Hand-over after the visit to a maker of surgical navigation software. They sell to hospitals and want a navigation cart under their own label: one unit that rolls, with a touch monitor and a stereo infrared camera on an adjustable arm. They expect to sell 150 a year.

Tools are measured against a marker fixed to the patient, so staff will move the camera during surgery. One hand on its handle must do it, with no more than 40 N, and it must stay where it is left. The lenses must reach 1 m from the arm's root at any height from 1.3 to 1.85 m, and the arm must swing 90 degrees to either side of straight back. The two sensors need at least 400 mm between them.

Somebody will hang on that handle. With 150 N in any direction nothing may break, and with 150 N straight down the cart mustn't tip.

The monitor is 17 inch, on VESA 100, and mustn't move under a 10 N finger. Below it they want a shelf for 50 N, at least 300 wide and 250 deep.

Inside go their computer (310 x 280 x 140 mm, 7.5 kg) and a 3.5 inch removable-disk drive, reached from the front. Supply is 230 V, 300 W at most.

The cart passes an 800 mm door and weighs under 125 kg, since one nurse pushes it. IEC 60601-1 applies. They named the 10 degree slope and a level push of 150 N at 1.5 m. It is wiped with disinfectant daily, and a jug spilled on the cabinet mustn't reach the electrics.

Works cost should stay under 6,000 euros without computer, screen and tracker electronics, with 25,000 euros of tooling in all.

They have an assembly hall, a test room and a machine shop, and the usual subcontractors: foundries, moulders, sheet metal, extruders, plastics forming, printing, springs, rubber, boards, welding and finishing.

The designer's answer:

**A camera a metre out, moved by one hand**

The arm decides most of this cart, so I start there. A telescopic mast would give the height but not the reach. One long link would give the reach, but couldn't bring the camera close or fold for a door. I take two links: a level one of 300 mm from shoulder to elbow, then one of 550 mm that lifts, with 55 mm knuckles at both its ends. That puts the pan axis 960 mm out with the link level, and the lenses 1.19 m out. The lift axis is 1,546 mm above the floor and the link travels from 45 degrees down to 45 up, so the lenses go from 1.18 to 1.95 m. At 1.3 and at 1.85 m they still reach 1.1 m.

The patient carries the reference, so nobody needs to know where the camera is. Motors and encoders would buy nothing here. Every axis is set by hand and held by friction.

The lift has to carry about 31 N m with its link level. With friction alone the brake must hold that, and raising the camera then takes twice as much: 62 N m / 0.55 m = 113 N. A counterweight 0.3 m behind the pivot would weigh over 10 kg and swing at head height. I put a gas spring inside the tube instead. It pushes a slide, from which two straps run back to a pin 23 mm above the lift axis: 1,330 N x 23 mm = 31 N m. The pin stays upright over the axis, so the spring's lever shrinks with the cosine of the link's angle, as the load's does. Between its eyes the gas spring works from 142 to 175 mm, inside its 127 to 177. A pair of eccentrics moves the pin to trim the balance.

What is left goes to a brake on one side of the pivot: disc springs press the fork on a laminate disc. I estimate 13 N m in all, or 13 / 0.55 = 24 N at the camera, pushed square to the link. The camera's tilt works the same way, with a torsion spring for the weight and a smaller brake.

On a level floor no weight turns the swivels. On a floor 1 degree out the shoulder sees about 1 N m. Two acetal pads, each pressed on the 40 mm spindle with 250 N, give 2 x 2 x 250 N x 0.2 x 20 mm = 4 N m, counting the bush opposite each pad. The elbow has one pad on 30 mm (1.5 N m), the pan one on 20 mm (1 N m).

A rod inside the lifting tube makes a parallelogram and keeps the pan axis upright. Its crank is square to the link at mid-travel, so both ends of travel are equally bad: the lever there is 15 mm. With 150 N on the handle's end in the worst direction, plus the camera's weight, the rod sees (150 N x 0.27 m + 9 N m) / 15 mm, about 3.3 kN. A section of 8 x 10 mm would buckle at about 2.9, so I make it 10 x 10, which holds 5.7. It passes the gas spring by 2.7 mm at the ends of travel, and the tube by 1 mm in the middle. I make it of 42CrMo4, so that under a still harder pull it bows against the tube and springs back.

The inner tube is 50 x 3 mm 6061-T6. Its weak place is the 16 mm cable port. With the arm straight and level, 150 N x 0.96 m plus 54 N m of weight is 198 N m. Over 3,500 mm3 and with 2.3 for the hole's edge that makes 130 MPa, against a yield of 240.

**Column, monitor and feet**

One aluminium column, 120 x 6 mm, carries arm, monitor and shelf, and hides the cables. It is screwed to a socket on the base and clamped again at the deck. An arm moment of 230 N m over the 565 mm above the deck moves the camera only 0.6 mm. The monitor's collar turns on the shoulder spindle above the arm's hub. A ring keyed to the spindle stands between them, so that neither drags the other. A 10 N finger at the screen's edge makes 1.7 N m of swivel against 4. In tilt it makes 1.6 N m, plus about 4 of weight, against 10.

For the door, the arm folds to the right and back, and two spring plungers lock it. The elbow plunger's knob is then 350 mm from the middle, and a rear caster turned outward reaches 347 on the other side: 0.70 m.

The base is a 20 mm steel plate of about 35 kg, which carries everything and is also the ballast. The rear casters stand 500 mm apart on ears, because the arm hangs out behind. The front pair is only 296 apart, so that its wheels, when they run straight, stay within the cabinet's width where the user stands. That costs side stability.

**Electrics under a roof**

The loads come to about 230 W: computer 150, tracker interface 25, and 4.6 A at 12 V. They run from a 600 VA isolation transformer bolted to the base. Above the electrics lies a closed steel deck. Over that, the top cover laps 30 mm under the blue band and is bonded to it, and a V-ring seals the column.

The camera cable runs up the column, through the spindle and partly inside both links. It hangs in a free loop below the elbow, about 0.6 m for 150 degrees, or 250 degrees a metre against a rated 360. Under the pan hub its lead lies in a coil.

**Made 150 times a year**

Injection tools for covers over half a metre long would eat the tooling budget several times over. I vacuum-form the covers from ABS, which asks for about 3 degrees of draft, rounded edges and no undercuts, and leaves the openings to a router. Only the monitor's grip pads are moulded: six to a cart, from one small tool. Wings, pivot caps and the shelf's lip are printed in nylon. Trays and brackets are laser-cut and folded, the rear door only cut. Hubs, knuckles and forks are milled from aluminium, since 150 a year doesn't pay for casting patterns and machining fixtures together. Spindles and pivots are turned from stainless steel. Casters, plain bushes, gas spring, lock nuts, plungers and connectors are bought.

In the camera bar one aluminium channel carries both sensors, 480 mm apart, and is held only in its middle. The shells hang on a carrier of their own, so a knock doesn't pass through the channel.

Assembly goes upward: base, transformer, frame, front covers, column, then the lid over the column while the trays are still out. The trays slide in from the side. The spring arm is built on the bench at its top stop. Camera and monitor are closed and tested as units and plug in. For service the side covers come off with the lid in place, and once camera and wrist are off and the cable is drawn back out of its port, four screws free the lifting tube for a change of gas spring. Camera, wrist and tube come off at the top stop, since from any other place the unloaded link springs up. Even there the gas spring is 2 mm short of its full length and pushes with about 1,200 N. A tool to hold it while tube and pins come off isn't in the model yet, and is needed before release.

**Against the note**

- Reach and height: met, 1.1 m at both height limits.
- Swing: met, 100 degrees each way with the elbow straight.
- Sensor distance: met, 480 mm.
- Hand force: 24 N for the lift square to the link, 28 N straight up or down at the note's height limits, and up to 30 N for the tilt, estimated; to be tested, as is staying put. At either stop a straight pull takes 24 N / cos 45° = 34 N. That is why the top stop stands at 45 degrees: at 70 it would take 70 N.
- 150 N on the handle: to be tested, above all the levelling rod at the ends of travel, where by the sum above it stays straight.
- 150 N down without tipping: to be tested to the rear, missed to the side by estimate. With the arm straight back and its link on the lower stop, the centre of mass of 100 kg may lie at most 57 mm behind the cabinet's middle. Where it does lie has to be worked out before the test. The arm swung to the side has to be tried too. There 150 N x 0.75 m beyond the wheels is 112 N m, and by the push below only 73 N x 1.5 m = 110 is left.
- 10 degree slope: not shown. I estimate 10.4 in the worst pose, which is too close for an estimate; to be worked out again for the changed base, with the shelf loaded, and then to be tested.
- Level push of 150 N: missed. 100 kg x 9.81 x 0.165 m / 1.5 m = 108 N sideways, with the casters turned inward and the mass in the middle, and an estimated 73 with the arm out. The bezel's chin therefore carries the no-pushing sign, and the cart must be moved with the arm parked. But a sign holds nothing up: before release the casters must stand further apart, lengthwise too (129 N at best), and the base must weigh more, within the door and 125 kg. How much is to be worked out for the worst arm pose, with this push and with the pull above, and the front wheels will then stand out at the user's feet.
- Monitor: 17 inch on VESA 100, met; the finger load is met by calculation.
- Shelf: 350 wide and 301 deep in front of the column, met; 50 N to be tested.
- Computer and drive: both fit, the drive behind the front bay.
- Power: met by calculation, about 230 W of loads, and still under 300 W if a fifth of the input is lost in supplies and transformer.
- Door: met, 0.70 m with the arm parked; to be measured again once the casters stand further apart.
- Mass: about 100 kg, estimated; to be weighed.
- Wiping, spills and the rest of IEC 60601-1: to be tested.
- Cost: not costed, neither works cost nor tooling. Formed covers, a single injection mould and an arm without drives serve it, but the ten formed covers need moulds too. Both sums have to be priced against the 6,000 and 25,000 euros.

One more weakness is mine: nothing guards the arm against itself. In some poses the camera bar meets link, column or monitor before a stop, and can trap a hand there. This stays open: those poses have to be mapped, and narrower stops or buffers drawn for them, before the cart is released.

The model that follows still has the narrow, lighter base, and isn't to be released with it.

design.py (build123d, millimetres) builds the pieces and their assembly, and ends with product, the parts list, where each made piece names the folder of its shop programs. Its other words: bodies: what moves as one, the first standing still; joins: how the copies of a body hold; joints: a tree, each at 0 in the pose drawn; stops: copies that meet at the end of a range; loops: pins that close a linkage; rolls: how it runs on the floor; springs: their two ends; cables: drawn only; order: each copy with the way it comes from, and how far; show: about six seconds of the product at work; along: threaded on before the wire is fixed; carries: the load of its use; yearly: how many are made in a year; spec: the ratings, loads, sizes and flows of such a product; tools: tool points with their payload. Part 1 of 6:

FILE: design.py
"""Surgical navigation cart: cabinet on casters, column, touch monitor, and a stereo infrared camera on a spring arm."""
import functools
import math
from collections import namedtuple

from build123d import *


X, Y, Z = (1, 0, 0), (0, 1, 0), (0, 0, 1)
NX, NY, NZ = (-1, 0, 0), (0, -1, 0), (0, 0, -1)
SIDES = (-1, 1)
ON_BASE = (Align.CENTER, Align.CENTER, Align.MIN)
PITCH = {3: 0.5, 4: 0.7, 6: 1, 8: 1.25, 10: 1.5, 12: 1.75}
TAP_DRILL = {3: 2.5, 4: 3.3, 6: 5, 8: 6.8, 10: 8.5, 12: 10.2}
CLEAR = {3: 3.4, 4: 4.5, 6: 6.6, 8: 9}
RUN_FIT, GLUE_GAP, END_PLAY, LEAD_IN = 0.05, 0.1, 0.2, 0.5
PIN_FIT, PRESS_FIT, MEDIUM_FIT, HEAVY_FIT = 0.02, 0.04, 0.06, 0.08  # interference of dowels, and of 20, 30 and 40 mm seats
WALL, DRAFT, RUN_OUT, COAT = 2.5, 3, 10, 0.06  # formed and painted covers; their forms run on past the trim line


def slope(degrees):
    return math.tan(math.radians(degrees))


def polar(radius, degrees):
    return radius * math.cos(math.radians(degrees)), radius * math.sin(math.radians(degrees))


def bow_radius(half, rise):
    return (half**2 + rise**2) / (2 * rise)


def mirrored(points):
    return [(s * x, y) for x, y in points for s in SIDES]


def corners(x, y, about=(0, 0)):
    return [(about[0] + sx * x, about[1] + sy * y) for sy in SIDES for sx in SIDES]


# Casters and base
WHEEL_D, WHEEL_W, CASTER_W, CASTER_H, TRAIL = 125, 17, 28, 150, 35
CASTERS = mirrored([(148, -237), (250, 232)])  # the rear pair stands wide and far back, against 150 N down on the arm stretched to the rear, still to be tested; with the arm to the side the base is too narrow for it
PLATE_T, PLATE_HALF, PLATE_WING, PLATE_WING_END = 20, 187, 206, 218
EAR_R, EAR_ROOT = 20, 130  # the plate's ears over the rear casters
PLATE_TOP = CASTER_H + PLATE_T

# Frame
POST, POST_WALL, POST_R, POST_X, FRAME_END = 25, 2, 3, 175, 262
POST_Y = FRAME_END - POST / 2
FOOT_T, FOOT_W, FOOT_BOLT_X, FOOT_BOLTS = 8, 50, 149, (-170, -70, 70, 170)
DECK_Z, DECK_T, DECK_BOLT_HOLE = 763, 3, 8  # the wide holes take up the scatter of the weldment
POST_LOW = PLATE_TOP + FOOT_T
POST_MID, POST_L = (POST_LOW + DECK_Z) / 2, DECK_Z - POST_LOW
PANEL_SCREW_X, RIVET_NUT_D, RIVET_NUT_L, RIVET_NUT_THREAD = 169, 6, 8, 5.5
END_HOLES, SIDE_HOLES = (-272, -192, -100, 100, 192, 272), (-160, 0, 160)  # from the middle of a post
RAIL_TOPS, RAIL_HOLES = (288, 518), (-200, -60, 60, 200)
SHEET_T, TRAY_HALF, TRAY_FRONT, TRAY_REAR, TRAY_LIP, TRAY_LIP_HALF = 1.5, 185, -236, 88, 14, 160
TRAY_SCREWS = mirrored([(POST_X, RAIL_HOLES[0]), (POST_X, RAIL_HOLES[2])])
LOWER_TRAY_Z, UPPER_TRAY_Z = (z + SHEET_T for z in RAIL_TOPS)
PANEL_HALF, PANEL_LOW, PANEL_HIGH = 175, 180, 755
BULKHEAD_SCREWS = mirrored([(PANEL_SCREW_X, POST_MID + END_HOLES[k]) for k in (0, 2, 5)])
DOOR_T, DOOR_LOW, DOOR_HIGH = 2, 292, 768
DOOR_SCREWS = mirrored([(PANEL_SCREW_X, POST_MID + END_HOLES[k]) for k in (2, 3, 5)])
CONNECTOR_SCREWS = mirrored([(PANEL_SCREW_X, POST_MID + END_HOLES[k]) for k in (0, 1)])
VENT_W, VENT_PITCH = 4, 9

# Cabinet covers
CAB_HALF, CAB_END, CAB_LOW, CAB_SEAM, CAB_TOP, CAB_EDGE = 190, 270, 152, 770, 790, 12
SIDE_RETURN, SIDE_EDGE = 14, 8
SKIRT_OUT, SKIRT_END, SKIRT_CROWN_END, SKIRT_TOP, SKIRT_CROWN_TOP = 27, 260, 222, 286, 270
FENDER_OUT, FENDER_FOOT, FENDER_CROWN, FENDER_TOP, FENDER_CROWN_TOP = 85, (70, 261), (200, 256), 250, 205  # over a rear caster
BOW, BOW_FRONT = 32, -308
BOW_R = bow_radius(CAB_HALF, BOW)
LID_REAR, LID_CREASE, LID_LOW, LID_SLOPE, LID_HALF, LID_DRAFT, LID_CORNER = -168, -268, 700, 36, 196.5, 2.7, 6
LID_SEAM, LID_LAP, LID_BOND, LID_JOGGLE_R = 1.5, 30, 0.2, 3  # the top cover laps under the band, and the seam is filled with sealant
LEDGE_Z, LEDGE_SLOPE, LEDGE_EDGE = 474, 12, 5
FRONT_LOW, FRONT_HIGH, FRONT_HALF = 440, 728, 180
FRONT_SCREWS = mirrored([(140, 452), (140, 716)])
BAY_Z, BAY_W, BAY_H, BAY_DEPTH, BAY_DRAFT = 534, 146, 54, 18, 15
SWITCH_AT, SWITCH_CUT = (134, 621), (22, 30)  # snap-in cut-out of a two-pole rocker
COVER_BLOCK_X, COVER_BLOCK_Z, COVER_BLOCK_D = 110, (200, 420), 20
BADGE_T, CAB_BADGE, CAB_BADGE_Z = 1, (102, 34), 438
BOSS_D, BOSS_L, INSERT_D, INSERT_L = 16, CAB_TOP - WALL - DECK_Z - DECK_T, 5, 8
TOP_BOSSES, LID_BOSSES = mirrored([(130, -120), (130, 220)]), mirrored([(130, -210), (130, -245)])

# Electrics in the cabinet
TRANSFORMER, TRANSFORMER_AT = (150, 66), (0, -110)
LIMITER, LIMITER_AT, LIMITER_SCREWS = (60, 45, 28), (-50, 25), mirrored([(37, 0)])
EARTH_AT, EARTH_TABS, EARTH_LUG_T, EARTH_TAB_T, SERRATED_T = (110, 130), 10, 3, 0.8, 0.5
DOOR_EARTH_AT, BULKHEAD_EARTH_AT, TRAY_EARTH_AT, FOOT_EARTH_Y, COLUMN_EARTH_Z = (95, 315), (80, 250), (22, -65), 120, 250
COMPUTER, COMPUTER_AT, COMPUTER_SCREWS = (310, 280, 140), (0, -85), corners(130, 110)
DRIVE, DRIVE_SCREWS = (101.6, 150, 25.4), corners(47, 35)  # 3.5 inch bay, M3 on 94 x 70
DRIVE_AT = (0, -FRAME_END - SHEET_T - WALL + BAY_DEPTH + DRIVE[1] / 2)
DRIVE_Z = UPPER_TRAY_Z + DRIVE[2] / 2
SUPPLY, SUPPLIES_AT, SUPPLY_SCREWS = (97, 159, 38), mirrored([(112, -130)]), [(0, -50), (0, 50)]
INTERFACE, INTERFACE_AT, INTERFACE_SCREWS = (150, 90, 45), (-75, 25), mirrored([(55, 0)])
BOARD_T, BOARD_HOLE, STANDOFF_D, STANDOFF_L = 1.6, 3.2, 4.2, 8
DIST_BOARD, DIST_AT, DIST_HOLES = (90, 60), (85, 20), corners(40, 25)
DIST_INLET, DIST_OUTLETS = (0, -23), [(-19, 23), (12, 23), (25, 23)]  # supply; monitor, left fan, right fan
FAN, FAN_T, FANS_AT, FAN_SCREWS = 80, 25, mirrored([(110, 680)]), corners(35.75, 35.75)  # 80 mm fan, holes on 71.5
INLET_AT, INLET_CUT, INLET_SCREWS = (110, 235), (28, 48), mirrored([(18, 0)])  # IEC 60320 C14
POAG_AT, LAN_AT, LAN_CUT, LAN_SCREWS = (40, 235), (-110, 235), (17, 16), mirrored([(15, 0)])

# Column
COLUMN_Y, COLUMN_D, COLUMN_WALL, COLUMN_TOP = 165, 120, 6, 1331  # drawn tube, ordered by its bore to 0.15; four screws draw its wall onto each plug
PLUG_D, COLUMN_OPENING = COLUMN_D - 2 * COLUMN_WALL - 0.4, COLUMN_D + 2
SOCKET_D, SOCKET_T, SOCKET_H, SOCKET_BORE, SOCKET_PCD = 160, 12, 57, 80, 140
COLUMN_LOW = PLATE_TOP + SOCKET_T
PLUG_SCREW_Z, PLUG_SCREW_ANGLES = 20, (45, 135, 225, 315)
COLUMN_PORT_D, COLUMN_PORT_Z = 40, 620
HEAD_T, HEAD_PLUG, HEAD_BORE, HEAD_CHAMFER = 15, 36, 42, 5
CLAMP_T, CLAMP_R, CLAMP_EAR, CLAMP_EAR_T, CLAMP_SLIT, CLAMP_SCREW_X = 15, 82, 100, 15, 1, 91
CLAMP_BOLTS = [polar(73, a) for a in (50, 130)]
SADDLE_W, SADDLE_T, SADDLE_H, SADDLE_LAND, SADDLE_SCREW_Z = 70, 20, 56, 31, 19
SADDLE_BACK = COLUMN_D / 2 + SADDLE_T
SADDLE_SIDE_Y, SADDLE_SIDE_Z, HOOK_SCREW_X = SADDLE_BACK - 8, 15, 18
SHELF, SHELF_T, SHELF_Z, SHELF_Y, SHELF_RIM = 350, 2, 930, -22, 20
SHELF_SADDLE_Z, SHELF_STUDS, STUD_FLANGE, STUD_L = 893, mirrored([(20, -125), (20, 85)]), 5.5, 12
BEAM_T, BEAM_FRONT, BEAM_REAR, BEAM_DEEP, BEAM_TIP = 3, -145, 125, 60, 24
LIP_END, LIP_BOW, LIP_SLOPE, LIP_SCREWS, LIP_SCREW_Z = 4, 31, 20, (-90, 0, 90), -13
HOOK_Z, HOOK_D, HOOK_HALF, HOOK_R, HOOK_ANGLE, HOOK_TIP = 1076, 22, 52, 70, 75, 42

# Swivels. Bushes are iglidur G flanged bushes: bore, outside, length, flange, flange thickness
Bush = namedtuple("Bush", "bore outside length flange flange_t")
BUSH_40, BUSH_40_SHORT, BUSH_30 = Bush(40, 44, 20, 52, 2), Bush(40, 44, 14, 52, 2), Bush(30, 34, 20, 42, 2)
BUSH_20, BUSH_12, BUSH_10, BUSH_8 = Bush(20, 23, 16, 30, 1.5), Bush(12, 14, 8, 20, 1), Bush(10, 12, 5, 18, 1), Bush(8, 10, 3, 15, 1)
LockNut = namedtuple("LockNut", "thread pitch outside width")  # GUK slotted nuts, which lock by a polyamide ring
GUK_35, GUK_25, GUK_17 = LockNut(35, 1.5, 50, 11.3), LockNut(25, 1.5, 38, 10.5), LockNut(17, 1, 28, 8.7)
SHOULDER_RANGE, ELBOW_RANGE, PAN_RANGE, MONITOR_SWING = 100, 150, 120, 45  # each way; the monitor stands in the way of a wider shoulder swing, and the link of a wider pan
LIFT_RANGE, TILT_RANGE, MONITOR_TILT = (-45, 45), (-20, 70), 15  # at the lift's stops a straight pull on the grip takes 34 N
STOP_D, STOP_L, STOP_SEAT, SWIVEL_STOP_L, SWIVEL_STOP_SEAT, GROOVE_W, GROOVE_DEPTH = 6, 12, 6, 20, 14, 7, 5  # for 150 N at the camera: 4.9 kN on the shoulder's pin
SHOULDER_R, SHOULDER_HALF, SHOULDER_STOP_R, SHOULDER_PAD_Z, COLLAR_PAD_SPREAD = 36, 48, 30.5, 18, 20
SHOULDER_BORE, SPINDLE_FLANGE, SPINDLE_FLANGE_T, SPINDLE_WINDOW, WINDOW_FLOOR = 26, 52, 5, 16, 1
RING_T, RING_SCREW_L, DOG_D, DOG_L = 12, 16, 4, 3.2
ELBOW_R, ELBOW_LOW, ELBOW_HIGH, ELBOW_SPAN, ELBOW_ROOM, ELBOW_STOP_R = 32, -34, 112, 80, 46, 26
ELBOW_BORE, ELBOW_SEAT, ELBOW_PAD_Z, ELBOW_LOCK_Z = 17, 28, 76, 62
PLUG_T, PLUG_EYE, ELBOW_PLUG_SCREWS = 3, 14, [(0, -27.5), (0, 27.5)]
SHOULDER_PARK, ELBOW_PARK, SHOULDER_LOCK_ANGLE = -90, 120, 90  # folded behind the column for transport, 700 wide, the arm is held by two indexing plungers
PLUNGER_THREAD, PLUNGER_L, PLUNGER_HEAD, PLUNGER_PIN, PLUNGER_STROKE, PLUNGER_GAP = 10, 17, 5, 6, 6, 0.5
TEE_D, TEE_SOCKET_D, TEE_FLOOR, TEE_SOCKET, TEE_WAY, TEE_PIN_X, BLEND = 58, 57.6, 4, 32, 36, 22, 11
INNER_LINK, INNER_D, INNER_WALL, TUBE_PIN_D, TUBE_PIN_L = 300, 50, 3, 4, 6
TUBE_SKIM, BOND_FIT = 0.5, 0.2  # a tube's socket lies so far under its raw size, and a bonded end is turned so far under the socket
PAD_D, PAD_L, PAD_SPRING_D, PAD_SPRING_L = 6.6, 4.5, 6.4, 3.5  # the spring as fitted
PAD_STACK = PAD_L + PAD_SPRING_L
NOSE_HALF, SPIGOT_H, CAP_WALL, CAP_ROOF, CAP_GAP, PRY_HOLE, THREAD_SPARE = 25, 5, 2, 3, 1.5, 4, 4
COLLAR_HALF, COLLAR_REACH, SHOULDER_CAP_H, SHOULDER_CAP_HOLE = 24, 80, 28, 25

# Lifting link
LIFT_LINK, LIFT_D, LIFT_WALL = 550, 60, 2
KNUCKLE_HALF, KNUCKLE_REACH, SLOT_HALF, SLOT_ROOT, SLOT_R = 36, 55, 15, 33, 9
KNUCKLE_ROOM, KNUCKLE_ROOM_TOP, KNUCKLE_WAY, KNUCKLE_WAY_Z = 25, 24, 20, 8
Fork = namedtuple("Fork", "root square floor end pin")  # from the pivot: the gap's root, the end of the square part, the socket's floor and mouth, and its cross holes
ROOT_FORK, WRIST_FORK = Fork(61, 76, 77, 105, 93), Fork(40, 50, 53, 85, 70)  # the root fork keeps a finger's 25 mm from the knuckle
FORK_R, FORK_SOCKET_D, FORK_WINDOW, FORK_WINDOW_R, FORK_BREAK_OUT, ACCESS_D, TUBE_SCREW_L, TUBE_DOG_L = 34, 67.6, 57, 4.5, 0.5, 9, 8, 1.75
TONGUE_HALF, TONGUE_LOW, LIFT_STOP_R, LIFT_STOP_L, LIFT_GROOVE_DEPTH = 9, -3.5, 22, 16, 4
DISC_T, LIFT_DISC, MONITOR_DISC, CAMERA_DISC = 1.5, 30, 30, 28
CHEEK_IN = NOSE_HALF + DISC_T
Springs = namedtuple("Springs", "outside t fitted count")  # DIN 2093 disc springs in series
Pivot = namedtuple("Pivot", "d cheek stack head head_t thread thread_l springs support cap")
BRACKET_T, SUPPORT_T = 4, 1.2
LIFT_SPRINGS, TILT_SPRINGS = Springs(25, 0.9, 1.1, 1), Springs(20, 1.1, 1.2, 2)
LIFT_PIVOT = Pivot(12, FORK_R - NOSE_HALF, BUSH_12.flange_t + SUPPORT_T + LIFT_SPRINGS.count * LIFT_SPRINGS.fitted, 28, 3.5, 8, 10, LIFT_SPRINGS, 18, 62)  # at the wrist, its springs take up the play
TILT_PIVOT = Pivot(10, DISC_T + BRACKET_T, BUSH_10.flange_t + SUPPORT_T + TILT_SPRINGS.count * TILT_SPRINGS.fitted, 22, 3.5, 6, 12, TILT_SPRINGS, 16, 32)  # the monitor's pair holds 10 to 12 N m
# Lift and camera tilt brake on one side only. The other cheek has 1.5 of clearance, so the fork floats onto the disc as that wears
Brake = namedtuple("Brake", "pivot flange_t flats springs washer nut")
LIFT_BRAKE = Brake(LIFT_PIVOT, BUSH_12.flange_t, 10, Springs(25, 1.5, 1.75, 2), (8.4, 16), (13, 9.2))  # 2180 N hold 9.5 N m; with pivots and gas spring 13 N m, or 24 N at the grip
TILT_BRAKE = Brake(TILT_PIVOT, BUSH_10.flange_t, 8, Springs(20, 0.8, 1.05, 2), (6.4, 12), (10, 7))  # 585 N hold 2.3 N m, over twice what the balance spring leaves of the camera's moment
KEYED_T, KEYED_PLAY, TAKE_UP, WASHER_T = 2.5, 0.2, 1.5, 1.6
BARB, FINGER_T, FINGER_W, FINGER_ROOT, PRY_NOTCH = 0.4, 1.2, 6, 2, (8, 2)  # of the pivots' caps
LEVEL_CRANK, LEVEL_ANGLE, LEVEL_W, LEVEL_T, LEVEL_EYE, LEVEL_BUSH, ROD_PLAY = 21.5, -90, 10, 10, 18, 10, 0.5  # 150 N on the grip press the rod with 3.3 kN at the lift's stops; it buckles at 5.7
LINK_PIN_D, SLEEVE_BORE, SLEEVE_D, SLIDE_PIN_L = 8, 8.2, 12, 40
ANCHOR_Z, ANCHOR_PIN_L, ECCENTRIC_D, ECCENTRIC_THROW = 23, 40, 16, 2  # with the link level, 1330 N x 23 mm lift its 31 N m; the eccentric trims 9% each way
KEY_FLATS, KEY_DEPTH, DRIVER_HOLE = 8.1, 4.5, 14  # for an 8 mm hexagon key
STRAP_L, STRAP_W, STRAP_T, STRAP_EYE, STRAP_IN = 229, 8, 2.5, 15, 12  # the gas spring has stroke left at both stops and at every trim, so the straps only pull
GAS_X, GAS_Z, GAS_D, GAS_L, GAS_ROD_D, GAS_ROD_L = 70, 4, 23, 95, 10, 68  # the gas spring hangs on two pins, in line with the straps' pull
GAS_EYE, GAS_EYE_T, GAS_EYE_L, GAS_EYE_SLOT = 16, 8, 16, 9
SLIDE_D, SLIDE_NOSE, SLIDE_NECK, SLIDE_L = LIFT_D - 2 * LIFT_WALL - 0.8, 9, 10, 32  # it runs free in the tube's raw bore
SLIDE_LOW, SLIDE_HIGH, SLIDE_NOTCH, SLIDE_WAY, SLIDE_WAY_AT = -7, 14, 18, 11, (16.5, -13)

# The camera's cable and its lead through the pan stub
CAMERA_CABLE_D, CAMERA_LEAD_D, CABLE_PORT_X = 8, 6, 440
CABLE_BUSH = (CAMERA_CABLE_D, 16, 8)
LOOP_R, LOOP_DROP, LOOP_RISE = 75, 200, 14  # the service loop under the elbow, and the cable's swing inside the tube before its port
LOOP_PORT_X = INNER_LINK - 2 * LOOP_R
LEAD_COIL_R, LEAD_COIL_PITCH, LEAD_COIL_TURNS, LEAD_COIL_DROP = 24, 12, 1.5, 30  # the lead's coil under the yoke

# Round locking connectors: the coupling's thread, the panel's thread and its length, the flange, the height of the barrel, and the panel nut
Connector = namedtuple("Connector", "coupling mount mount_l flange flange_t top nut")
M12, M23 = Connector(12, 16, 8, 18, 4, 14, 19), Connector(23, 20, 9, 26, 4, 17, 24)
MOUNT_PITCH, MOUNT_PLAY, PANEL_NUT_T, ANGLED_PLUG_H, ANGLED_PLUG_L, MONITOR_PLUG_L = 1.5, 0.4, 3, 26, 30, 58

# Wrist and camera mount
WRIST_R, WRIST_STOP_R, STUB_BORE, STUB_HEAD, STUB_HEAD_T, WAVE_T, THRUST_T = 30, 24, 11, 26, 3, 0.5, 1.5
PAN_CAP_H, PAN_CAP_DOME, PAN_CAP_CROWN, PAN_PLUG_ANGLE = 37, 7, 22, 30
YOKE_HALF, YOKE_REACH, TILT_STOP_R, TILT_STOP_L, TILT_EYE = 24, 45, 19, 10, 20
# A torsion spring in the yoke's nose carries the camera's 2.3 to 3.5 N m: it gives 1.7 N m tilted up, 3.7 tilted down.
COIL_WIRE, COIL_R, COIL_PITCH, COIL_TURNS, COIL_PRELOAD = 3.2, 16.5, 3.4, 8, 110
COIL_SPLAYS, COIL_FOOT, COIL_KNEE_R, COIL_SLOT_HALF, COIL_SLOT_BACK, ARBOR_D = (15, 10), 8, 8, 17, 21, 26

# Camera bar: the origin lies between the lenses, on the front face
LENS_X, WINDOW, WINDOW_T, LENS_RING, LENS_RING_L, LENS_D, LENS_GLASS, LENS_GLASS_T = 240, (68, 56), 3, 36, 6, 28, 31, 2
BAR_HALF, BAR_DEPTH, BAR_BOW, BAR_CORNER, BAR_SEAM, BAR_LOW, BAR_LEAN, BAR_REAR_LEAN = 304, 152, 14, 35, -10, -45, 16, 5
BAR_CREST, BAR_CREST_Y, BAR_ARCH_R, BAR_CROWN_R, BAR_EDGE, BAR_LOW_EDGE, FASCIA_T = 67, 105, 2400, 340, 16, 10, 4
BLUE_HALF, BLUE_T, BLUE_LOW_END, BLUE_LOW, BLUE_REACH_END, BLUE_REACH = 189, 2.5, 3, -14, 46, 74
SPINE_HALF, SPINE_Y, SPINE_W, SPINE_H, SPINE_T, SPINE_TOP, SPACER_L = 265, 80, 80, 15, 3, -21.5, 18
SPINE_BLOCK, SPINE_BOSS, SPINE_BLOCK_LOW, SPINE_BLOCK_R, SPINE_BLOCK_HOLES = (84, 60), (44, 50), BAR_LOW - 1, 5, corners(14, 19)
CARRIER_HALF, CARRIER_W, CARRIER_H, CARRIER_T, CARRIER_STANDOFF_L, CARRIER_SCREWS = 205, 70, 11, 2, 12, corners(33, 19)
CARRIER_TOP = BAR_LOW + WALL + CARRIER_STANDOFF_L
SHELL_SPACERS, SHELL_POSTS, SHELL_POST_D, SHELL_POST_WAY = corners(195, 22), mirrored([(150, BAR_CREST_Y - SPINE_Y)]), 14, 18
PROCESSOR, PROCESSOR_HOLES = (160, 70), corners(75, 30)
SENSOR, SENSOR_FRONT, SENSOR_L, SENSOR_SCREWS = 43, 31, 45, mirrored([(14, 60)])
SENSOR_PINS, SENSOR_PIN_D, SENSOR_PIN_L, SENSOR_SLOT_L = [(-14, 49), (14, 71)], 3, 8, 4  # one pin stands in a hole of the sensor, the other in a slot that points at it
LENS_SEAL, LENS_SEAL_T = (22, 33), 3
RING_BOARD, RING_BOARD_R, RING_BOARD_HOLE, RING_BOARD_HOLES, RING_BOARD_PLUG = (72, 54), 14, 30, [(-17, -17), (17, 17)], 30
TILT_AXIS, CAMERA_BRACKET_Y, CAMERA_BRACKET_TIP = (182, -82), (38, 140), -84
GRIP_D, GRIP_L, GRIP_END, GRIP_STUD = 32, 148, 6, 20
GRIP_COLLAR_D, GRIP_COLLAR_Z, GRIP_FLARE = 46, (-32, -38), 6
BAR_PORT = (-66, 127)

# Monitor: the origin lies in the middle of the screen, on the bezel's face
SCREEN, SCREEN_Z = (338, 270), 1458
BEZEL_HALF, BEZEL_TOP, BEZEL_TOP_BOW, BEZEL_CHIN, BEZEL_CHIN_R, BEZEL_CORNER, BEZEL_EDGE, BEZEL_DEPTH = 220, 192, 6, -213, 1100, 14, 10, 30
BACK_Y, BACK_KNEE, BACK_IN, BACK_CHIN_IN, BACK_EDGE, SEAM = 64.5, 42, 33, 62, 10, 0.4
WING_IN, WING_OUT, WING_TOP, WING_SHOULDER, WING_PROUD, WING_BACK, WING_EDGE = 192, 263, 36, -3, 2.5, 38, 22
WING_SCREWS, WING_SCREW_Y, WING_GAP = (-20, -158), 19, 0.2
PAD_Z, GRIP_PAD_W, GRIP_PAD_IN, GRIP_PAD_OUT, GRIP_PAD_FRONT, GRIP_PAD_BACK = (-46, -86.5, -127), 26, 203, 267, -11, 7
MONITOR_BADGE, MONITOR_BADGE_Z, LAMP_AT = (74, 24), -170, (-69, -188)
PUSH_SIGN_D, PUSH_SIGN_AT = 40, (110, -168)
GASKET_T, GASKET_SQUEEZE, GLASS, GLASS_T, LCD = 2, 0.6, (356, 292), 3, (358.5, 296.5)  # 17 inch panel
GLASS_Y = WALL + GASKET_T - GASKET_SQUEEZE
LCD_Y, CHASSIS_Y, CHASSIS_T, CHASSIS, CHASSIS_RIM = GLASS_Y + GLASS_T + GASKET_T - GASKET_SQUEEZE, WALL + BOSS_L, 2, (376, 348), 14
BEZEL_BOSSES, LCD_SCREWS = corners(150, 164), corners(168, 138)
VESA = corners(50, 50, (0, -24))  # VESA 100, M4
BACK_SCREWS = mirrored([(155, 15), (155, -115)])
VESA_POST_L, VESA_OPENING, BACK_POST_L = 40, 12, BACK_Y - WALL - CHASSIS_Y - CHASSIS_T
MONITOR_BOARDS = {"video": ((110, -70), (64, 120)), "inverter": ((0, 95), (150, 40)), "touch": ((-110, -40), (56, 80))}
BACK_PORT = (110, 14)
MONITOR_LEADS = {"video": (6, -5, -2.5), "power": (5, 5, -2.5), "touch": (4, 0, 4)}  # diameter, and place in the plug
HINGE_FOOT, HINGE_FOOT_EDGE, HINGE_BACK = 62, 10, 30.5
HOOD_T, HOOD_RIM_Y, HOOD_HEM, HOOD_EDGE = 3, 22, 39, 16
HOOD_LINE = [((0, 226), 300), ((238, 196), 70), ((290, 148), 40), ((271, 88), 120), ((212, 2), 22)]  # corner, radius

# The arm as it stands: shoulder from the rear, elbow from straight, lift from level, pan from straight, tilt down
SHOULDER_SET, ELBOW_SET, LIFT_SET, PAN_SET, TILT_SET = 21, 95, -39, 113, 10

HEAD_TOP = COLUMN_TOP + HEAD_T
LINK_Z = HEAD_TOP + BUSH_40.flange_t + SHOULDER_HALF
RING_Z = LINK_Z + SHOULDER_HALF + BUSH_40.flange_t + END_PLAY
HINGE_Z = RING_Z + RING_T + BUSH_40.flange_t + COLLAR_HALF
SHOULDER_NUT_Z = HINGE_Z + COLLAR_HALF + SPIGOT_H + BUSH_40.flange_t + END_PLAY
ELBOW_JOURNAL = ELBOW_SPAN + 2 * BUSH_30.flange_t + END_PLAY
STUB_JOURNAL = WAVE_T + 2 * BUSH_20.flange_t + 2 * KNUCKLE_HALF + SPIGOT_H
HINGE_AXIS = (BACK_Y + HINGE_BACK, HINGE_Z - SCREEN_Z)
ANCHOR_ON_LINK = polar(ANCHOR_Z, 90 - LIFT_SET)
LEVEL_ON_LINK = polar(LEVEL_CRANK, LEVEL_ANGLE - LIFT_SET)
STRAP_ANGLE = math.degrees(math.asin((ANCHOR_ON_LINK[1] - GAS_Z) / STRAP_L))
SLIDE_X = ANCHOR_ON_LINK[0] + polar(STRAP_L, STRAP_ANGLE)[0]

# One frame for each link
COLUMN = Pos(0, COLUMN_Y, 0)
SHOULDER = COLUMN * Pos(0, 0, LINK_Z) * Rot(0, 0, 90 + SHOULDER_SET)
ELBOW_HUB = SHOULDER * Pos(INNER_LINK, 0, 0) * Rot(0, 0, 180)
ELBOW = SHOULDER * Pos(INNER_LINK, 0, ELBOW_HIGH + BUSH_30.flange_t + KNUCKLE_HALF) * Rot(0, 0, ELBOW_SET)
LIFT = ELBOW * Pos(KNUCKLE_REACH, 0, 0) * Rot(0, -LIFT_SET, 0)
FAR_FORK = LIFT * Pos(LIFT_LINK, 0, 0) * Rot(0, 0, 180)
WRIST = LIFT * Pos(LIFT_LINK, 0, 0) * Rot(0, LIFT_SET, 0) * Pos(KNUCKLE_REACH, 0, 0) * Rot(0, 0, 180)
YOKE = WRIST * Pos(0, 0, -KNUCKLE_HALF - BUSH_20.flange_t - WAVE_T - YOKE_HALF) * Rot(0, 0, 180 + PAN_SET)
CAMERA = YOKE * Pos(YOKE_REACH, 0, 0) * Rot(0, 0, 90) * Rot(TILT_SET, 0, 0) * Pos(0, -TILT_AXIS[0], -TILT_AXIS[1])
SPINE, CARRIER = CAMERA * Pos(0, SPINE_Y, SPINE_TOP), CAMERA * Pos(0, SPINE_Y, CARRIER_TOP)
COLLAR = COLUMN * Pos(0, 0, HINGE_Z) * Rot(0, 0, -90)
MONITOR = Pos(0, COLUMN_Y - COLLAR_REACH - HINGE_AXIS[0], SCREEN_Z)
SHELF_TOP = Pos(0, SHELF_Y, SHELF_Z)
SHELF_SADDLE, HOOK_SADDLE = COLUMN * Pos(0, 0, SHELF_SADDLE_Z) * Rot(0, 0, 180), COLUMN * Pos(0, 0, HOOK_Z)
CLAMPS = [COLUMN * Pos(0, 0, DECK_Z + DECK_T) * Rot(0, 0, a) for a in (0, 180)]
LIFT_PIVOTS = [ELBOW * Pos(KNUCKLE_REACH, 0, 0), WRIST * Pos(KNUCKLE_REACH, 0, 0)]
TILT_PIVOTS = [COLLAR * Pos(COLLAR_REACH, 0, 0), YOKE * Pos(YOKE_REACH, 0, 0)]


# ---------------------------------------------------------------- features

Bore = namedtuple("Bore", "at along d depth through tap thread ream", defaults=(True, 0, 0, False))


def hole(at, along, d, depth, through=True):
    return Bore(at, along, d, depth, through)


def reamed(at, along, d, depth, through=True):
    return Bore(at, along, d, depth, through, ream=True)


def dowel_seat(at, along, d, depth, through=True):
    """Cut with an undersize dowel reamer."""
    return reamed(at, along, d - PIN_FIT, depth, through)


def tapped(at, along, size, thread, wall=0):
    """A thread in a blind hole, or in a hole that goes through a wall."""
    return Bore(at, along, TAP_DRILL[size], wall or thread + 3 * PITCH[size], bool(wall), size, thread)


def drill(bores):
    for d, depth in sorted({(b.d, b.depth) for b in bores} | {(b.tap, b.thread) for b in bores if b.tap}):
        with Locations([seat(b.at, b.along) for b in bores if (d, depth) in ((b.d, b.depth), (b.tap, b.thread))]):
            Cylinder(d / 2, depth, align=ON_BASE, mode=Mode.SUBTRACT)


def seat(at, out=Z):
    return Location(Plane(at, z_dir=out))


def upright(y):
    """The plane across the cart at y, with x to the right and z up; it faces the front."""
    return Plane.XZ.offset(-y)


def block(x, y, z, mode=Mode.ADD):
    with Locations((min(x), min(y), min(z))):
        Box(abs(x[1] - x[0]), abs(y[1] - y[0]), abs(z[1] - z[0]), align=Align.MIN, mode=mode)


def rod(at, along, d, length, mode=Mode.ADD):
    with Locations(seat(at, along)):
        Cylinder(d / 2, length, align=ON_BASE, mode=mode)


def fold(centre, start, end, t, half):
    """A square bend of inner radius t about centre, from the direction start round to end."""
    with BuildSketch(Plane(centre, x_dir=start, z_dir=Vector(start).cross(Vector(end)))) as quarter:
        Circle(2 * t)
        Circle(t, mode=Mode.SUBTRACT)
        Rectangle(3 * t, 3 * t, align=Align.MIN, mode=Mode.INTERSECT)
    extrude(quarter.sketch, amount=half, both=True)


def round_corners(points, radius):
    """Rounds the corners of the sketch in hand that lie nearest to the points."""
    fillet([min(vertices(), key=lambda v: math.dist((v.X, v.Y), p)) for p in points], radius)


def rounded_plate(x, y, radius, plane=Plane.XY):
    with BuildSketch(plane) as plate:
        with Locations((sum(x) / 2, sum(y) / 2)):
            RectangleRounded(x[1] - x[0], y[1] - y[0], radius)
    return plate.sketch


def stop_groove(plane, radius, middle, swing):
    """An arc groove in which a stop pin goes through swing degrees."""
    arc = swing - math.degrees((GROOVE_W - STOP_D) / radius)
    with BuildSketch(plane) as groove:
        with BuildLine(mode=Mode.PRIVATE) as path:
            CenterArc((0, 0), radius, middle - arc / 2, arc)
        SlotArc(path.line.edges()[0], GROOVE_W)
    return groove.sketch


def turned(profile, bores=()):
    """A round piece about z, from the corners (radius, z) of its half section."""
    with BuildPart() as part:
        with BuildSketch(Plane.XZ):
            Polygon(*profile, align=None)
        revolve(axis=Axis.Z)
        drill(bores)
    return part.part


def sleeve(bore, outside, length):
    with BuildPart() as part:
        with BuildSketch():
            Circle(outside / 2)
            Circle(bore / 2, mode=Mode.SUBTRACT)
        extrude(amount=length)
    return part.part


def mound(foot, crown, z, corner, edge, inset):
    """A drafted hump with a rounded crown; foot and crown are (x0, x1, y0, y1). Every face lies inset below the outside."""
    levels = []
    for level in (z[0], z[1] - inset):
        share = (level - z[0]) / (z[1] - z[0])
        x0, x1, y0, y1 = (a + (b - a) * share + way * inset * math.hypot(1, (b - a) / (z[1] - z[0])) for a, b, way in zip(foot, crown, (1, -1, 1, -1)))
        levels.append(rounded_plate((x0, x1), (y0, y1), corner - inset, Plane.XY.offset(level)))
    with BuildPart() as form:
        loft(levels, ruled=True)
        fillet(form.edges().group_by(Axis.Z)[-1], edge - inset)
    return form.part


def drafted(box, height, degrees=DRAFT):
    return [v + way * height * slope(degrees) for v, way in zip(box, (1, -1, 1, -1))]


def shell(form, x, y, z, wall=WALL):
    """The skin of a form, trimmed to a box."""
    add(form(0))
    block(x, y, z, Mode.INTERSECT)
    add(form(wall), mode=Mode.SUBTRACT)


# ---------------------------------------------------------------- base and frame

FRAME_BOLTS = mirrored([(FOOT_BOLT_X, y) for y in FOOT_BOLTS])
SOCKET_BOLTS = [polar(SOCKET_PCD / 2, a) for a in PLUG_SCREW_ANGLES]


def spread(points, at):
    return [(at[0] + x, at[1] + y) for x, y in points]


BASE_PLATE_BORES = [
    *(tapped((x, y, PLATE_T), NZ, 12, PLATE_T, PLATE_T) for x, y in CASTERS),
    *(tapped((x, y, PLATE_T), NZ, 8, PLATE_T, PLATE_T) for x, y in [*FRAME_BOLTS, *spread(SOCKET_BOLTS, (0, COLUMN_Y)), TRANSFORMER_AT]),
    *(tapped((x, y, PLATE_T), NZ, 4, 9, PLATE_T) for x, y in spread(LIMITER_SCREWS, LIMITER_AT)),
    tapped((*EARTH_AT, PLATE_T), NZ, 6, PLATE_T, PLATE_T),
]


def make_base_plate():
    x, y = CASTERS[-1]
    front = [(PLATE_HALF, -FRAME_END), (PLATE_HALF, -PLATE_WING_END), (PLATE_WING, -PLATE_WING_END)]
    ear, rear = [(x + EAR_R, y - EAR_R), (x + EAR_R, y + EAR_R)], [(PLATE_HALF, y + EAR_R), (PLATE_HALF, FRAME_END)]
    half = [*front, (PLATE_WING, EAR_ROOT), *ear, *rear]
    with BuildPart() as part:
        with BuildSketch():
            Polygon(*half, *[(-x, y) for x, y in reversed(half)], align=None)
            round_corners(mirrored([*ear, (PLATE_WING, EAR_ROOT)]), EAR_R)
            round_corners(mirrored(front), 8)
            round_corners(mirrored(rear), 4)
        extrude(amount=PLATE_T)
        drill(BASE_PLATE_BORES)
    return part.part


FOOT_X = POST_X + POST / 2 - FOOT_W / 2
FOOT_BORES = [tapped((0, FOOT_EARTH_Y, FOOT_T), NZ, 4, FOOT_T, FOOT_T)]


def make_frame_foot():
    with BuildPart() as part:
        with BuildSketch():
            RectangleRounded(FOOT_W, 2 * FRAME_END, POST_R)
            with Locations([(FOOT_BOLT_X - FOOT_X, y) for y in FOOT_BOLTS]):
                Circle(CLEAR[8] / 2, mode=Mode.SUBTRACT)
        extrude(amount=FOOT_T)
        drill(FOOT_BORES)
    return part.part


def square_tube(length, bores):
    with BuildPart() as part:
        with BuildSketch():
            RectangleRounded(POST, POST, POST_R)
            RectangleRounded(POST - 2 * POST_WALL, POST - 2 * POST_WALL, POST_R - POST_WALL, mode=Mode.SUBTRACT)
        extrude(amount=length / 2, both=True)
        drill(bores)
    return part.part


POST_BORES = [
    *(hole((PANEL_SCREW_X - POST_X, POST / 2, z), NY, RIVET_NUT_D, POST_WALL) for z in END_HOLES),
    *(hole((POST / 2, 0, z), NX, RIVET_NUT_D, POST_WALL) for z in SIDE_HOLES),
]
RAIL_L = 2 * (FRAME_END - POST)
RAIL_BORES = [hole((0, POST / 2, z), NY, RIVET_NUT_D, POST_WALL) for z in RAIL_HOLES]


def make_frame_post():
    return square_tube(POST_L, POST_BORES)


def make_frame_rail():
    return square_tube(RAIL_L, RAIL_BORES)


DECK_BOLTS = [(s * x, COLUMN_Y + s * y) for s in SIDES for x, y in CLAMP_BOLTS]


def make_deck():
    """A closed roof over the electrics."""
    with BuildPart() as part:
        with BuildSketch():
            RectangleRounded(2 * PLATE_HALF, 2 * FRAME_END, 2 * POST_R)
            with Locations((0, COLUMN_Y)):
                Circle(COLUMN_OPENING / 2, mode=Mode.SUBTRACT)
            with Locations(TOP_BOSSES + LID_BOSSES):
                Circle(CLEAR[4] / 2 + 0.5, mode=Mode.SUBTRACT)
            with Locations(DECK_BOLTS):
                Circle(DECK_BOLT_HOLE / 2, mode=Mode.SUBTRACT)
        extrude(amount=DECK_T)
    return part.part


def tray(holes):
    """A tray with its top at z = 0 and a lip folded down at front and rear."""
    t = SHEET_T
    with BuildPart() as part:
        with BuildSketch():
            with Locations((0, (TRAY_FRONT + TRAY_REAR) / 2)):
                Rectangle(2 * TRAY_LIP_HALF, TRAY_REAR - TRAY_FRONT - 4 * t)
                RectangleRounded(2 * TRAY_HALF, TRAY_REAR - TRAY_FRONT - 30, 5)
            for points, d in [(TRAY_SCREWS, CLEAR[4] + 1), *holes]:
                with Locations(points):
                    Circle(d / 2, mode=Mode.SUBTRACT)
        extrude(amount=-t)
        for y, way in ((TRAY_FRONT, -1), (TRAY_REAR, 1)):
            fold((0, y - way * 2 * t, -2 * t), Z, (0, way, 0), t, TRAY_LIP_HALF)
            block((-TRAY_LIP_HALF, TRAY_LIP_HALF), (y - way * t, y), (-TRAY_LIP, -2 * t))
    return part.part


UPPER_TRAY_UNIT_SCREWS = [p for at in SUPPLIES_AT for p in spread(SUPPLY_SCREWS, at)] + spread(INTERFACE_SCREWS, INTERFACE_AT)


def make_lower_tray():
    return tray([(spread(COMPUTER_SCREWS, COMPUTER_AT), CLEAR[4])])


def make_upper_tray():
    return tray([([*UPPER_TRAY_UNIT_SCREWS, TRAY_EARTH_AT], CLEAR[4]), (spread(DRIVE_SCREWS, DRIVE_AT), CLEAR[3]), (spread(DIST_HOLES, DIST_AT), STANDOFF_D)])


CLINCH_HOLE = 5.4
COVER_BLOCKS = mirrored([(COVER_BLOCK_X, z) for z in COVER_BLOCK_Z])


def panel(low, high, t, holes, windows=()):
    """An end panel of the frame, lying flat; its y is the height above the floor."""
    with BuildPart() as part:
        with BuildSketch():
            with Locations((0, (low + high) / 2)):
                RectangleRounded(2 * PANEL_HALF, high - low, 4)
            for points, d in holes:
                with Locations(points):
                    Circle(d / 2, mode=Mode.SUBTRACT)
            for points, size, radius in windows:
                with Locations(points):
                    SlotOverall(*size, mode=Mode.SUBTRACT) if 2 * radius == size[1] else RectangleRounded(*size, radius, mode=Mode.SUBTRACT)
        extrude(amount=t)
    return part.part


def make_bulkhead():
    holes = [(BULKHEAD_SCREWS + COVER_BLOCKS, CLEAR[4] + 0.5), (FRONT_SCREWS, CLINCH_HOLE), ([BULKHEAD_EARTH_AT], CLEAR[4])]
    return panel(PANEL_LOW, PANEL_HIGH, SHEET_T, holes, [([(0, BAY_Z)], (BAY_W + 16, BAY_H + 16), 8), ([SWITCH_AT], (34, 42), 4)])


def make_rear_door():
    holes = [(DOOR_SCREWS, CLEAR[4] + 0.5), ([DOOR_EARTH_AT, *(p for at in FANS_AT for p in spread(FAN_SCREWS, at))], CLEAR[4])]
    outlets = [(x, z + k * VENT_PITCH) for x, z in FANS_AT for k in range(-3, 4)]
    inlets = [(x, 380 + k * VENT_PITCH) for x in (-110, 0, 110) for k in range(-4, 5)]
    return panel(DOOR_LOW, DOOR_HIGH, DOOR_T, holes, [(outlets, (60, VENT_W), VENT_W / 2), (inlets, (80, VENT_W), VENT_W / 2)])


def make_connector_plate():
    holes = [(CONNECTOR_SCREWS, CLEAR[4] + 0.5), (spread(INLET_SCREWS, INLET_AT) + spread(LAN_SCREWS, LAN_AT), CLEAR[3]), ([POAG_AT], CLEAR[6])]
    return panel(PLATE_TOP + 2, DOOR_LOW - 2, DOOR_T, holes, [([INLET_AT], INLET_CUT, 1), ([LAN_AT], LAN_CUT, 1)])


# ---------------------------------------------------------------- cabinet covers

SIDE_SCREWS = mirrored([(POST_Y, POST_MID + z - CAB_LOW) for z in SIDE_HOLES])
SIDE_COVER_BORES = [hole((x, y, 0), NZ, CLEAR[4] + 1, WALL) for x, y in SIDE_SCREWS]


@functools.cache
def side_form(inset, side):
    """x runs along the cart, y up from the cover's lower edge, z outward from its face. The rear lies toward side."""
    depth = SIDE_RETURN + 2 * RUN_OUT
    foot = drafted((-CAB_END, CAB_END, -40, CAB_SEAM - CAB_LOW + 25), -2 * RUN_OUT)
    fender_foot, fender_crown = (sorted(side * x for x in ends) for ends in (FENDER_FOOT, FENDER_CROWN))
    with BuildPart() as form:
        add(mound(foot, drafted(foot, depth), (-depth, 0), 14, SIDE_EDGE, inset))
        add(mound((-SKIRT_END, SKIRT_END, -29, SKIRT_TOP - CAB_LOW), (-SKIRT_CROWN_END, SKIRT_CROWN_END, -27, SKIRT_CROWN_TOP - CAB_LOW), (-4, SKIRT_OUT), 22, 9, inset))
        add(mound((*fender_foot, -32, FENDER_TOP - CAB_LOW), (*fender_crown, -26, FENDER_CROWN_TOP - CAB_LOW), (-6, FENDER_OUT), 20, 9, inset))
    return form.part


def band_notch(side):
    """The side cover stops short of the blue band, so that it comes off with the lid in place."""
    return rounded_plate(sorted(side * y for y in (LID_REAR + LID_SEAM, -CAB_END - RUN_OUT)), (LID_LOW - CAB_LOW - LID_SEAM, CAB_SEAM - CAB_LOW + RUN_OUT), 4)


def side_cover(side):
    with BuildPart() as part:
        shell(lambda inset: side_form(inset, side), (-300, 300), (0, CAB_SEAM - CAB_LOW - SEAM), (-SIDE_RETURN, 100))
        extrude(band_notch(side), amount=-SIDE_RETURN, mode=Mode.SUBTRACT)
        drill(SIDE_COVER_BORES)
    return part.part


def make_left_side_cover():
    return side_cover(-1)


def make_right_side_cover():
    return side_cover(1)


@functools.cache
def top_form(inset):
    """Its front is joggled down, to lie under the blue band."""
    height, out = CAB_TOP - CAB_SEAM, Vector(0, *polar(1, 180 - DRAFT))
    foot = drafted((-CAB_HALF, CAB_HALF, LID_REAR - 2 * LID_LAP, CAB_END), -2 * RUN_OUT)
    crown, tongue = (mound(foot, drafted(foot, height + 2 * RUN_OUT), (-2 * RUN_OUT, height), CAB_EDGE + 2, CAB_EDGE, inset + sunk) for sunk in (0, WALL + LID_BOND))
    with BuildPart() as form:
        add(crown)
        split(bisect_by=Plane(Vector(0, LID_REAR + LID_SEAM, height) - out * inset, z_dir=out), keep=Keep.BOTTOM)
        fillet(form.faces().sort_by(Axis.Y)[0].edges().sort_by(Axis.Z)[1:], LID_JOGGLE_R - inset)
        add(tongue)
    return form.part


def make_top_cover():
    with BuildPart() as part:
        shell(top_form, (-200, 200), (LID_REAR - LID_LAP, 300), (0, 50))
        rod((0, COLUMN_Y, 0), Z, COLUMN_OPENING, 50, Mode.SUBTRACT)
    return part.part


@functools.cache
def lid_form(inset):
    """The blue band: a flat top, a slanted lens-shaped face and a bowed skirt. z = 0 is its lower edge."""
    height, lean, rear = CAB_TOP - LID_LOW, slope(LID_DRAFT), LID_REAR + 25
    with BuildPart() as form:
        with BuildSketch(upright(rear)):
            half = [(LID_HALF - inset - z * lean, z) for z in (-RUN_OUT, height - inset)]
            Polygon(*half, *[(-x, z) for x, z in reversed(half)], align=None)
            fillet(vertices().group_by(Axis.Y)[-1], CAB_EDGE - inset)
        extrude(amount=rear - BOW_FRONT + 10)
        with Locations((0, BOW_FRONT + BOW_R, -RUN_OUT - 1)):
            Cone(BOW_R - inset + (RUN_OUT + 1) * lean, BOW_R - inset - (height + 1) * lean, height + RUN_OUT + 2, align=ON_BASE, mode=Mode.INTERSECT)
        fillet([e for e in form.edges() if e.center().Y < LID_CREASE + 10 and e.center().Z > 0], LID_CORNER - inset)
        out = Vector(0, *polar(1, 90 + LID_SLOPE))
        split(bisect_by=Plane(Vector(0, LID_CREASE, height) - out * inset, z_dir=out), keep=Keep.BOTTOM)
    return form.part


def make_blue_band():
    with BuildPart() as part:
        shell(lid_form, (-200, 200), (-320, LID_REAR), (0, 100))
    return part.part


FRONT_PANEL = Location(Plane((0, -FRAME_END - SHEET_T, BAY_Z), x_dir=NX, z_dir=Y))


@functools.cache
def front_form(inset):
    """The origin lies in the middle of the bay, on the back of the panel; z points into the cabinet."""
    foot = (-FRONT_HALF - 25, FRONT_HALF + 25, FRONT_LOW - BAY_Z - 25, FRONT_HIGH - BAY_Z + 25)
    bay = drafted((-BAY_W / 2, BAY_W / 2, -BAY_H / 2, BAY_H / 2), -WALL / slope(BAY_DRAFT) - 2, BAY_DRAFT)
    with BuildPart() as form:
        add(mound(foot, drafted(foot, 2.5 * RUN_OUT), (-2.5 * RUN_OUT, 0), 14, 6, inset))
        add(mound(bay, drafted(bay, BAY_DEPTH + 4, BAY_DRAFT), (-4, BAY_DEPTH), 9, 6, inset))
    return form.part

def drive_opening():
    return rounded_plate((-DRIVE[0] / 2 - 1, DRIVE[0] / 2 + 1), [DRIVE_Z - BAY_Z + s * (DRIVE[2] / 2 + 1) for s in SIDES], 2)


def switch_opening():
    return rounded_plate(*[(at - v / 2, at + v / 2) for at, v in zip((-SWITCH_AT[0], SWITCH_AT[1] - BAY_Z), SWITCH_CUT)], 2)


FRONT_PANEL_BORES = [hole((x, z - BAY_Z, 0), NZ, CLEAR[4] + 1, WALL) for x, z in FRONT_SCREWS]


def make_front_panel():
    with BuildPart() as part:
        shell(front_form, (-FRONT_HALF, FRONT_HALF), (FRONT_LOW - BAY_Z, FRONT_HIGH - BAY_Z), (-5, 30))
        extrude(drive_opening(), amount=BAY_DEPTH, mode=Mode.SUBTRACT)
        extrude(switch_opening(), amount=-WALL, mode=Mode.SUBTRACT)
        drill(FRONT_PANEL_BORES)
    return part.part


LOWER_COVER_BACK = -CAB_END - SEAM


@functools.cache
def lower_form(inset):
    """The bowed cover under the bay; z = 0 is its lower edge."""
    back = LOWER_COVER_BACK + RUN_OUT
    with BuildPart() as form:
        with BuildSketch(Plane.XY.offset(-25)):
            half = [(CAB_HALF - inset + (y - LOWER_COVER_BACK) * slope(DRAFT), y) for y in (BOW_FRONT - 5, back)]
            Polygon(*half, *[(-x, y) for x, y in reversed(half)], align=None)
            with Locations((0, BOW_FRONT + BOW_R)):
                Circle(BOW_R - inset, mode=Mode.INTERSECT)
        extrude(amount=LEDGE_Z - CAB_LOW + 40)
        out = Vector(0, *polar(1, 90 + LEDGE_SLOPE))
        split(bisect_by=Plane(Vector(0, LOWER_COVER_BACK, LEDGE_Z - CAB_LOW) - out * inset, z_dir=out), keep=Keep.BOTTOM)
        fillet([e for e in form.edges() if e.center().Y < back - 1 and e.center().Z > 0], LEDGE_EDGE - inset)
    return form.part


def make_lower_cover():
    with BuildPart() as part:
        shell(lower_form, (-200, 200), (-320, LOWER_COVER_BACK), (0, 400))
    return part.part


INSERT_BORE = hole((0, 0, 0), Z, INSERT_D, INSERT_L + 3, False)


def mitred_post(d, length, mitre):
    """A rod with an insert's hole at z = 0; its far end falls toward +x, to meet a curved cover."""
    with BuildPart() as part:
        Cylinder(d / 2, length + d, align=ON_BASE)
        split(bisect_by=Plane((0, 0, length), z_dir=(slope(mitre), 0, 1)), keep=Keep.BOTTOM)
        drill([INSERT_BORE])
    return part.part


COVER_BLOCK_MITRE = math.degrees(math.asin(COVER_BLOCK_X / (BOW_R - WALL)))
COVER_BLOCK_L = polar(BOW_R - WALL, COVER_BLOCK_MITRE)[0] - BOW_R - BOW_FRONT - FRAME_END - SHEET_T - GLUE_GAP


def make_cover_block():
    """Bonded inside the lower cover."""
    return mitred_post(COVER_BLOCK_D, COVER_BLOCK_L, COVER_BLOCK_MITRE)


def make_cover_boss():
    """Bonded inside a formed cover, in a jig that has the holes of deck or chassis."""
    return turned([(INSERT_D / 2, 0), (BOSS_D / 2 - LEAD_IN, 0), (BOSS_D / 2, LEAD_IN), (BOSS_D / 2, BOSS_L), (0, BOSS_L), (0, INSERT_BORE.depth), (INSERT_D / 2, INSERT_BORE.depth)])


def make_cabinet_badge():
    """A blank oval that follows the bow of the lower cover."""
    with BuildPart() as part:
        with BuildSketch():
            Ellipse(CAB_BADGE[0] / 2, CAB_BADGE[1] / 2)
        extrude(amount=5, both=True)
        with Locations((0, 0, -BOW_R)):
            Cylinder(BOW_R + 1.5 * BADGE_T, 2 * CAB_BADGE[1], rotation=(90, 0, 0), mode=Mode.INTERSECT)
            Cylinder(BOW_R + GLUE_GAP, 2 * CAB_BADGE[1], rotation=(90, 0, 0), mode=Mode.SUBTRACT)
    return part.part


# ---------------------------------------------------------------- column, shelf and hooks


def radial(radius, degrees, z):
    """The place and the inward direction of a hole in a round wall."""
    return (*polar(radius, degrees), z), (*polar(-1, degrees), 0)


COLUMN_L = COLUMN_TOP - COLUMN_LOW
COLUMN_BORES = [
    *(hole(*radial(COLUMN_D / 2, a, z), CLEAR[8], COLUMN_WALL + 1) for a in PLUG_SCREW_ANGLES for z in (PLUG_SCREW_Z, COLUMN_L - PLUG_SCREW_Z)),
    *(tapped(*radial(COLUMN_D / 2, a, z - COLUMN_LOW + s * SADDLE_SCREW_Z), 6, COLUMN_WALL + 1, COLUMN_WALL + 1) for a, z in ((-90, SHELF_SADDLE_Z), (90, HOOK_Z)) for s in SIDES),
    tapped(*radial(COLUMN_D / 2, 0, COLUMN_EARTH_Z - COLUMN_LOW), 4, COLUMN_WALL + 1, COLUMN_WALL + 1),
    hole(*radial(COLUMN_D / 2, 0, COLUMN_PORT_Z - COLUMN_LOW), COLUMN_PORT_D, 2 * COLUMN_WALL),
]


def make_column():
    with BuildPart() as part:
        add(sleeve(COLUMN_D - 2 * COLUMN_WALL, COLUMN_D, COLUMN_L))
        drill(COLUMN_BORES)
    return part.part


SOCKET_BORES = [
    *(hole((x, y, SOCKET_T), NZ, CLEAR[8], SOCKET_T) for x, y in SOCKET_BOLTS),
    *(tapped(*radial(PLUG_D / 2, a, SOCKET_T + PLUG_SCREW_Z), 8, 15, 15) for a in PLUG_SCREW_ANGLES),
]


def make_column_socket():
    r, flange, bore = PLUG_D / 2, SOCKET_D / 2, SOCKET_BORE / 2
    return turned([(bore, 0), (flange - 1, 0), (flange, 1), (flange, SOCKET_T - 1), (flange - 1, SOCKET_T), (r, SOCKET_T), (r, SOCKET_H - 2), (r - 2, SOCKET_H), (bore, SOCKET_H)], SOCKET_BORES)


HEAD_BORES = [
    *(tapped(*radial(PLUG_D / 2, a, -PLUG_SCREW_Z), 8, 16) for a in PLUG_SCREW_ANGLES),
    dowel_seat((0, SHOULDER_STOP_R, HEAD_T), NZ, STOP_D, SWIVEL_STOP_SEAT, False),
]


def make_column_head():
    r, flange, bore, c = PLUG_D / 2, COLUMN_D / 2, HEAD_BORE / 2, HEAD_CHAMFER
    return turned([(bore, 1 - HEAD_PLUG), (bore + 1, -HEAD_PLUG), (r - 2, -HEAD_PLUG), (r, 2 - HEAD_PLUG), (r, 0), (flange, 0), (flange, HEAD_T - c), (flange - c, HEAD_T), (bore, HEAD_T)], HEAD_BORES)


CLAMP_TOP_BORES = [hole((x, y, CLAMP_T), NZ, CLEAR[6], CLAMP_T) for x, y in CLAMP_BOLTS]
CLAMP_CROSS_BORES = [
    hole((CLAMP_SCREW_X, CLAMP_EAR_T, CLAMP_T / 2), NY, CLEAR[6], CLAMP_EAR_T),
    tapped((-CLAMP_SCREW_X, CLAMP_EAR_T, CLAMP_T / 2), NY, 6, CLAMP_EAR_T, CLAMP_EAR_T),
]


def clamp_plan():
    with BuildSketch() as plan:
        Circle(CLAMP_R)
        Rectangle(2 * CLAMP_EAR, 2 * CLAMP_EAR_T)
        Circle(COLUMN_D / 2, mode=Mode.SUBTRACT)
        split(bisect_by=Plane((0, CLAMP_SLIT, 0), z_dir=Y))
        round_corners(mirrored([(CLAMP_R, CLAMP_EAR_T)]), 5.5)
    return plan.sketch


def make_column_clamp():
    with BuildPart() as part:
        extrude(clamp_plan(), amount=CLAMP_T)
        drill(CLAMP_TOP_BORES + CLAMP_CROSS_BORES)
    return part.part


SADDLE_BORES = [
    *(hole((0, SADDLE_BACK, s * SADDLE_SCREW_Z), NY, CLEAR[6], SADDLE_T + 1) for s in SIDES),
    *(tapped((s * HOOK_SCREW_X, SADDLE_BACK, 0), NY, 6, 15) for s in SIDES),
    *(tapped((s * SADDLE_W / 2, SADDLE_SIDE_Y, t * SADDLE_SIDE_Z), (-s, 0, 0), 6, 12) for s in SIDES for t in SIDES),
]


def saddle_plan():
    land = math.sqrt((COLUMN_D / 2) ** 2 - SADDLE_LAND**2)
    with BuildSketch() as plan:
        with Locations((0, (land + SADDLE_BACK) / 2)):
            RectangleRounded(SADDLE_W, SADDLE_BACK - land, 2)
        Circle(COLUMN_D / 2, mode=Mode.SUBTRACT)
    return plan.sketch


def make_saddle():
    """Seats the shelf or the hook bar on the column, whose axis is z."""
    with BuildPart() as part:
        extrude(saddle_plan(), amount=SADDLE_H / 2, both=True)
        drill(SADDLE_BORES)
    return part.part


def make_shelf():
    t, flat = SHELF_T, SHELF / 2 - 2 * SHELF_T
    with BuildPart() as part:
        with BuildSketch():
            with Locations((0, t)):
                Rectangle(2 * flat, SHELF - 2 * t)
            with Locations((0, COLUMN_Y - SHELF_Y)):
                Circle(COLUMN_OPENING / 2, mode=Mode.SUBTRACT)
        extrude(amount=-t)
        for s in SIDES:
            fold((s * flat, t, -2 * t), Z, (s, 0, 0), t, SHELF / 2 - t)
            block((s * (flat + t), s * SHELF / 2), (-flat, SHELF / 2), (-SHELF_RIM, -2 * t))
        fold((0, -flat, -2 * t), Z, NY, t, flat)
        block((-flat, flat), (-SHELF / 2, -flat - t), (-SHELF_RIM, -2 * t))
        drill([hole((x, -SHELF / 2, LIP_SCREW_Z), Y, CLEAR[4], t) for x in LIP_SCREWS])
    return part.part


BEAM_SCREWS = [(COLUMN_Y - SADDLE_SIDE_Y - SHELF_Y, SHELF_SADDLE_Z - SHELF_Z + s * SADDLE_SIDE_Z) for s in SIDES]
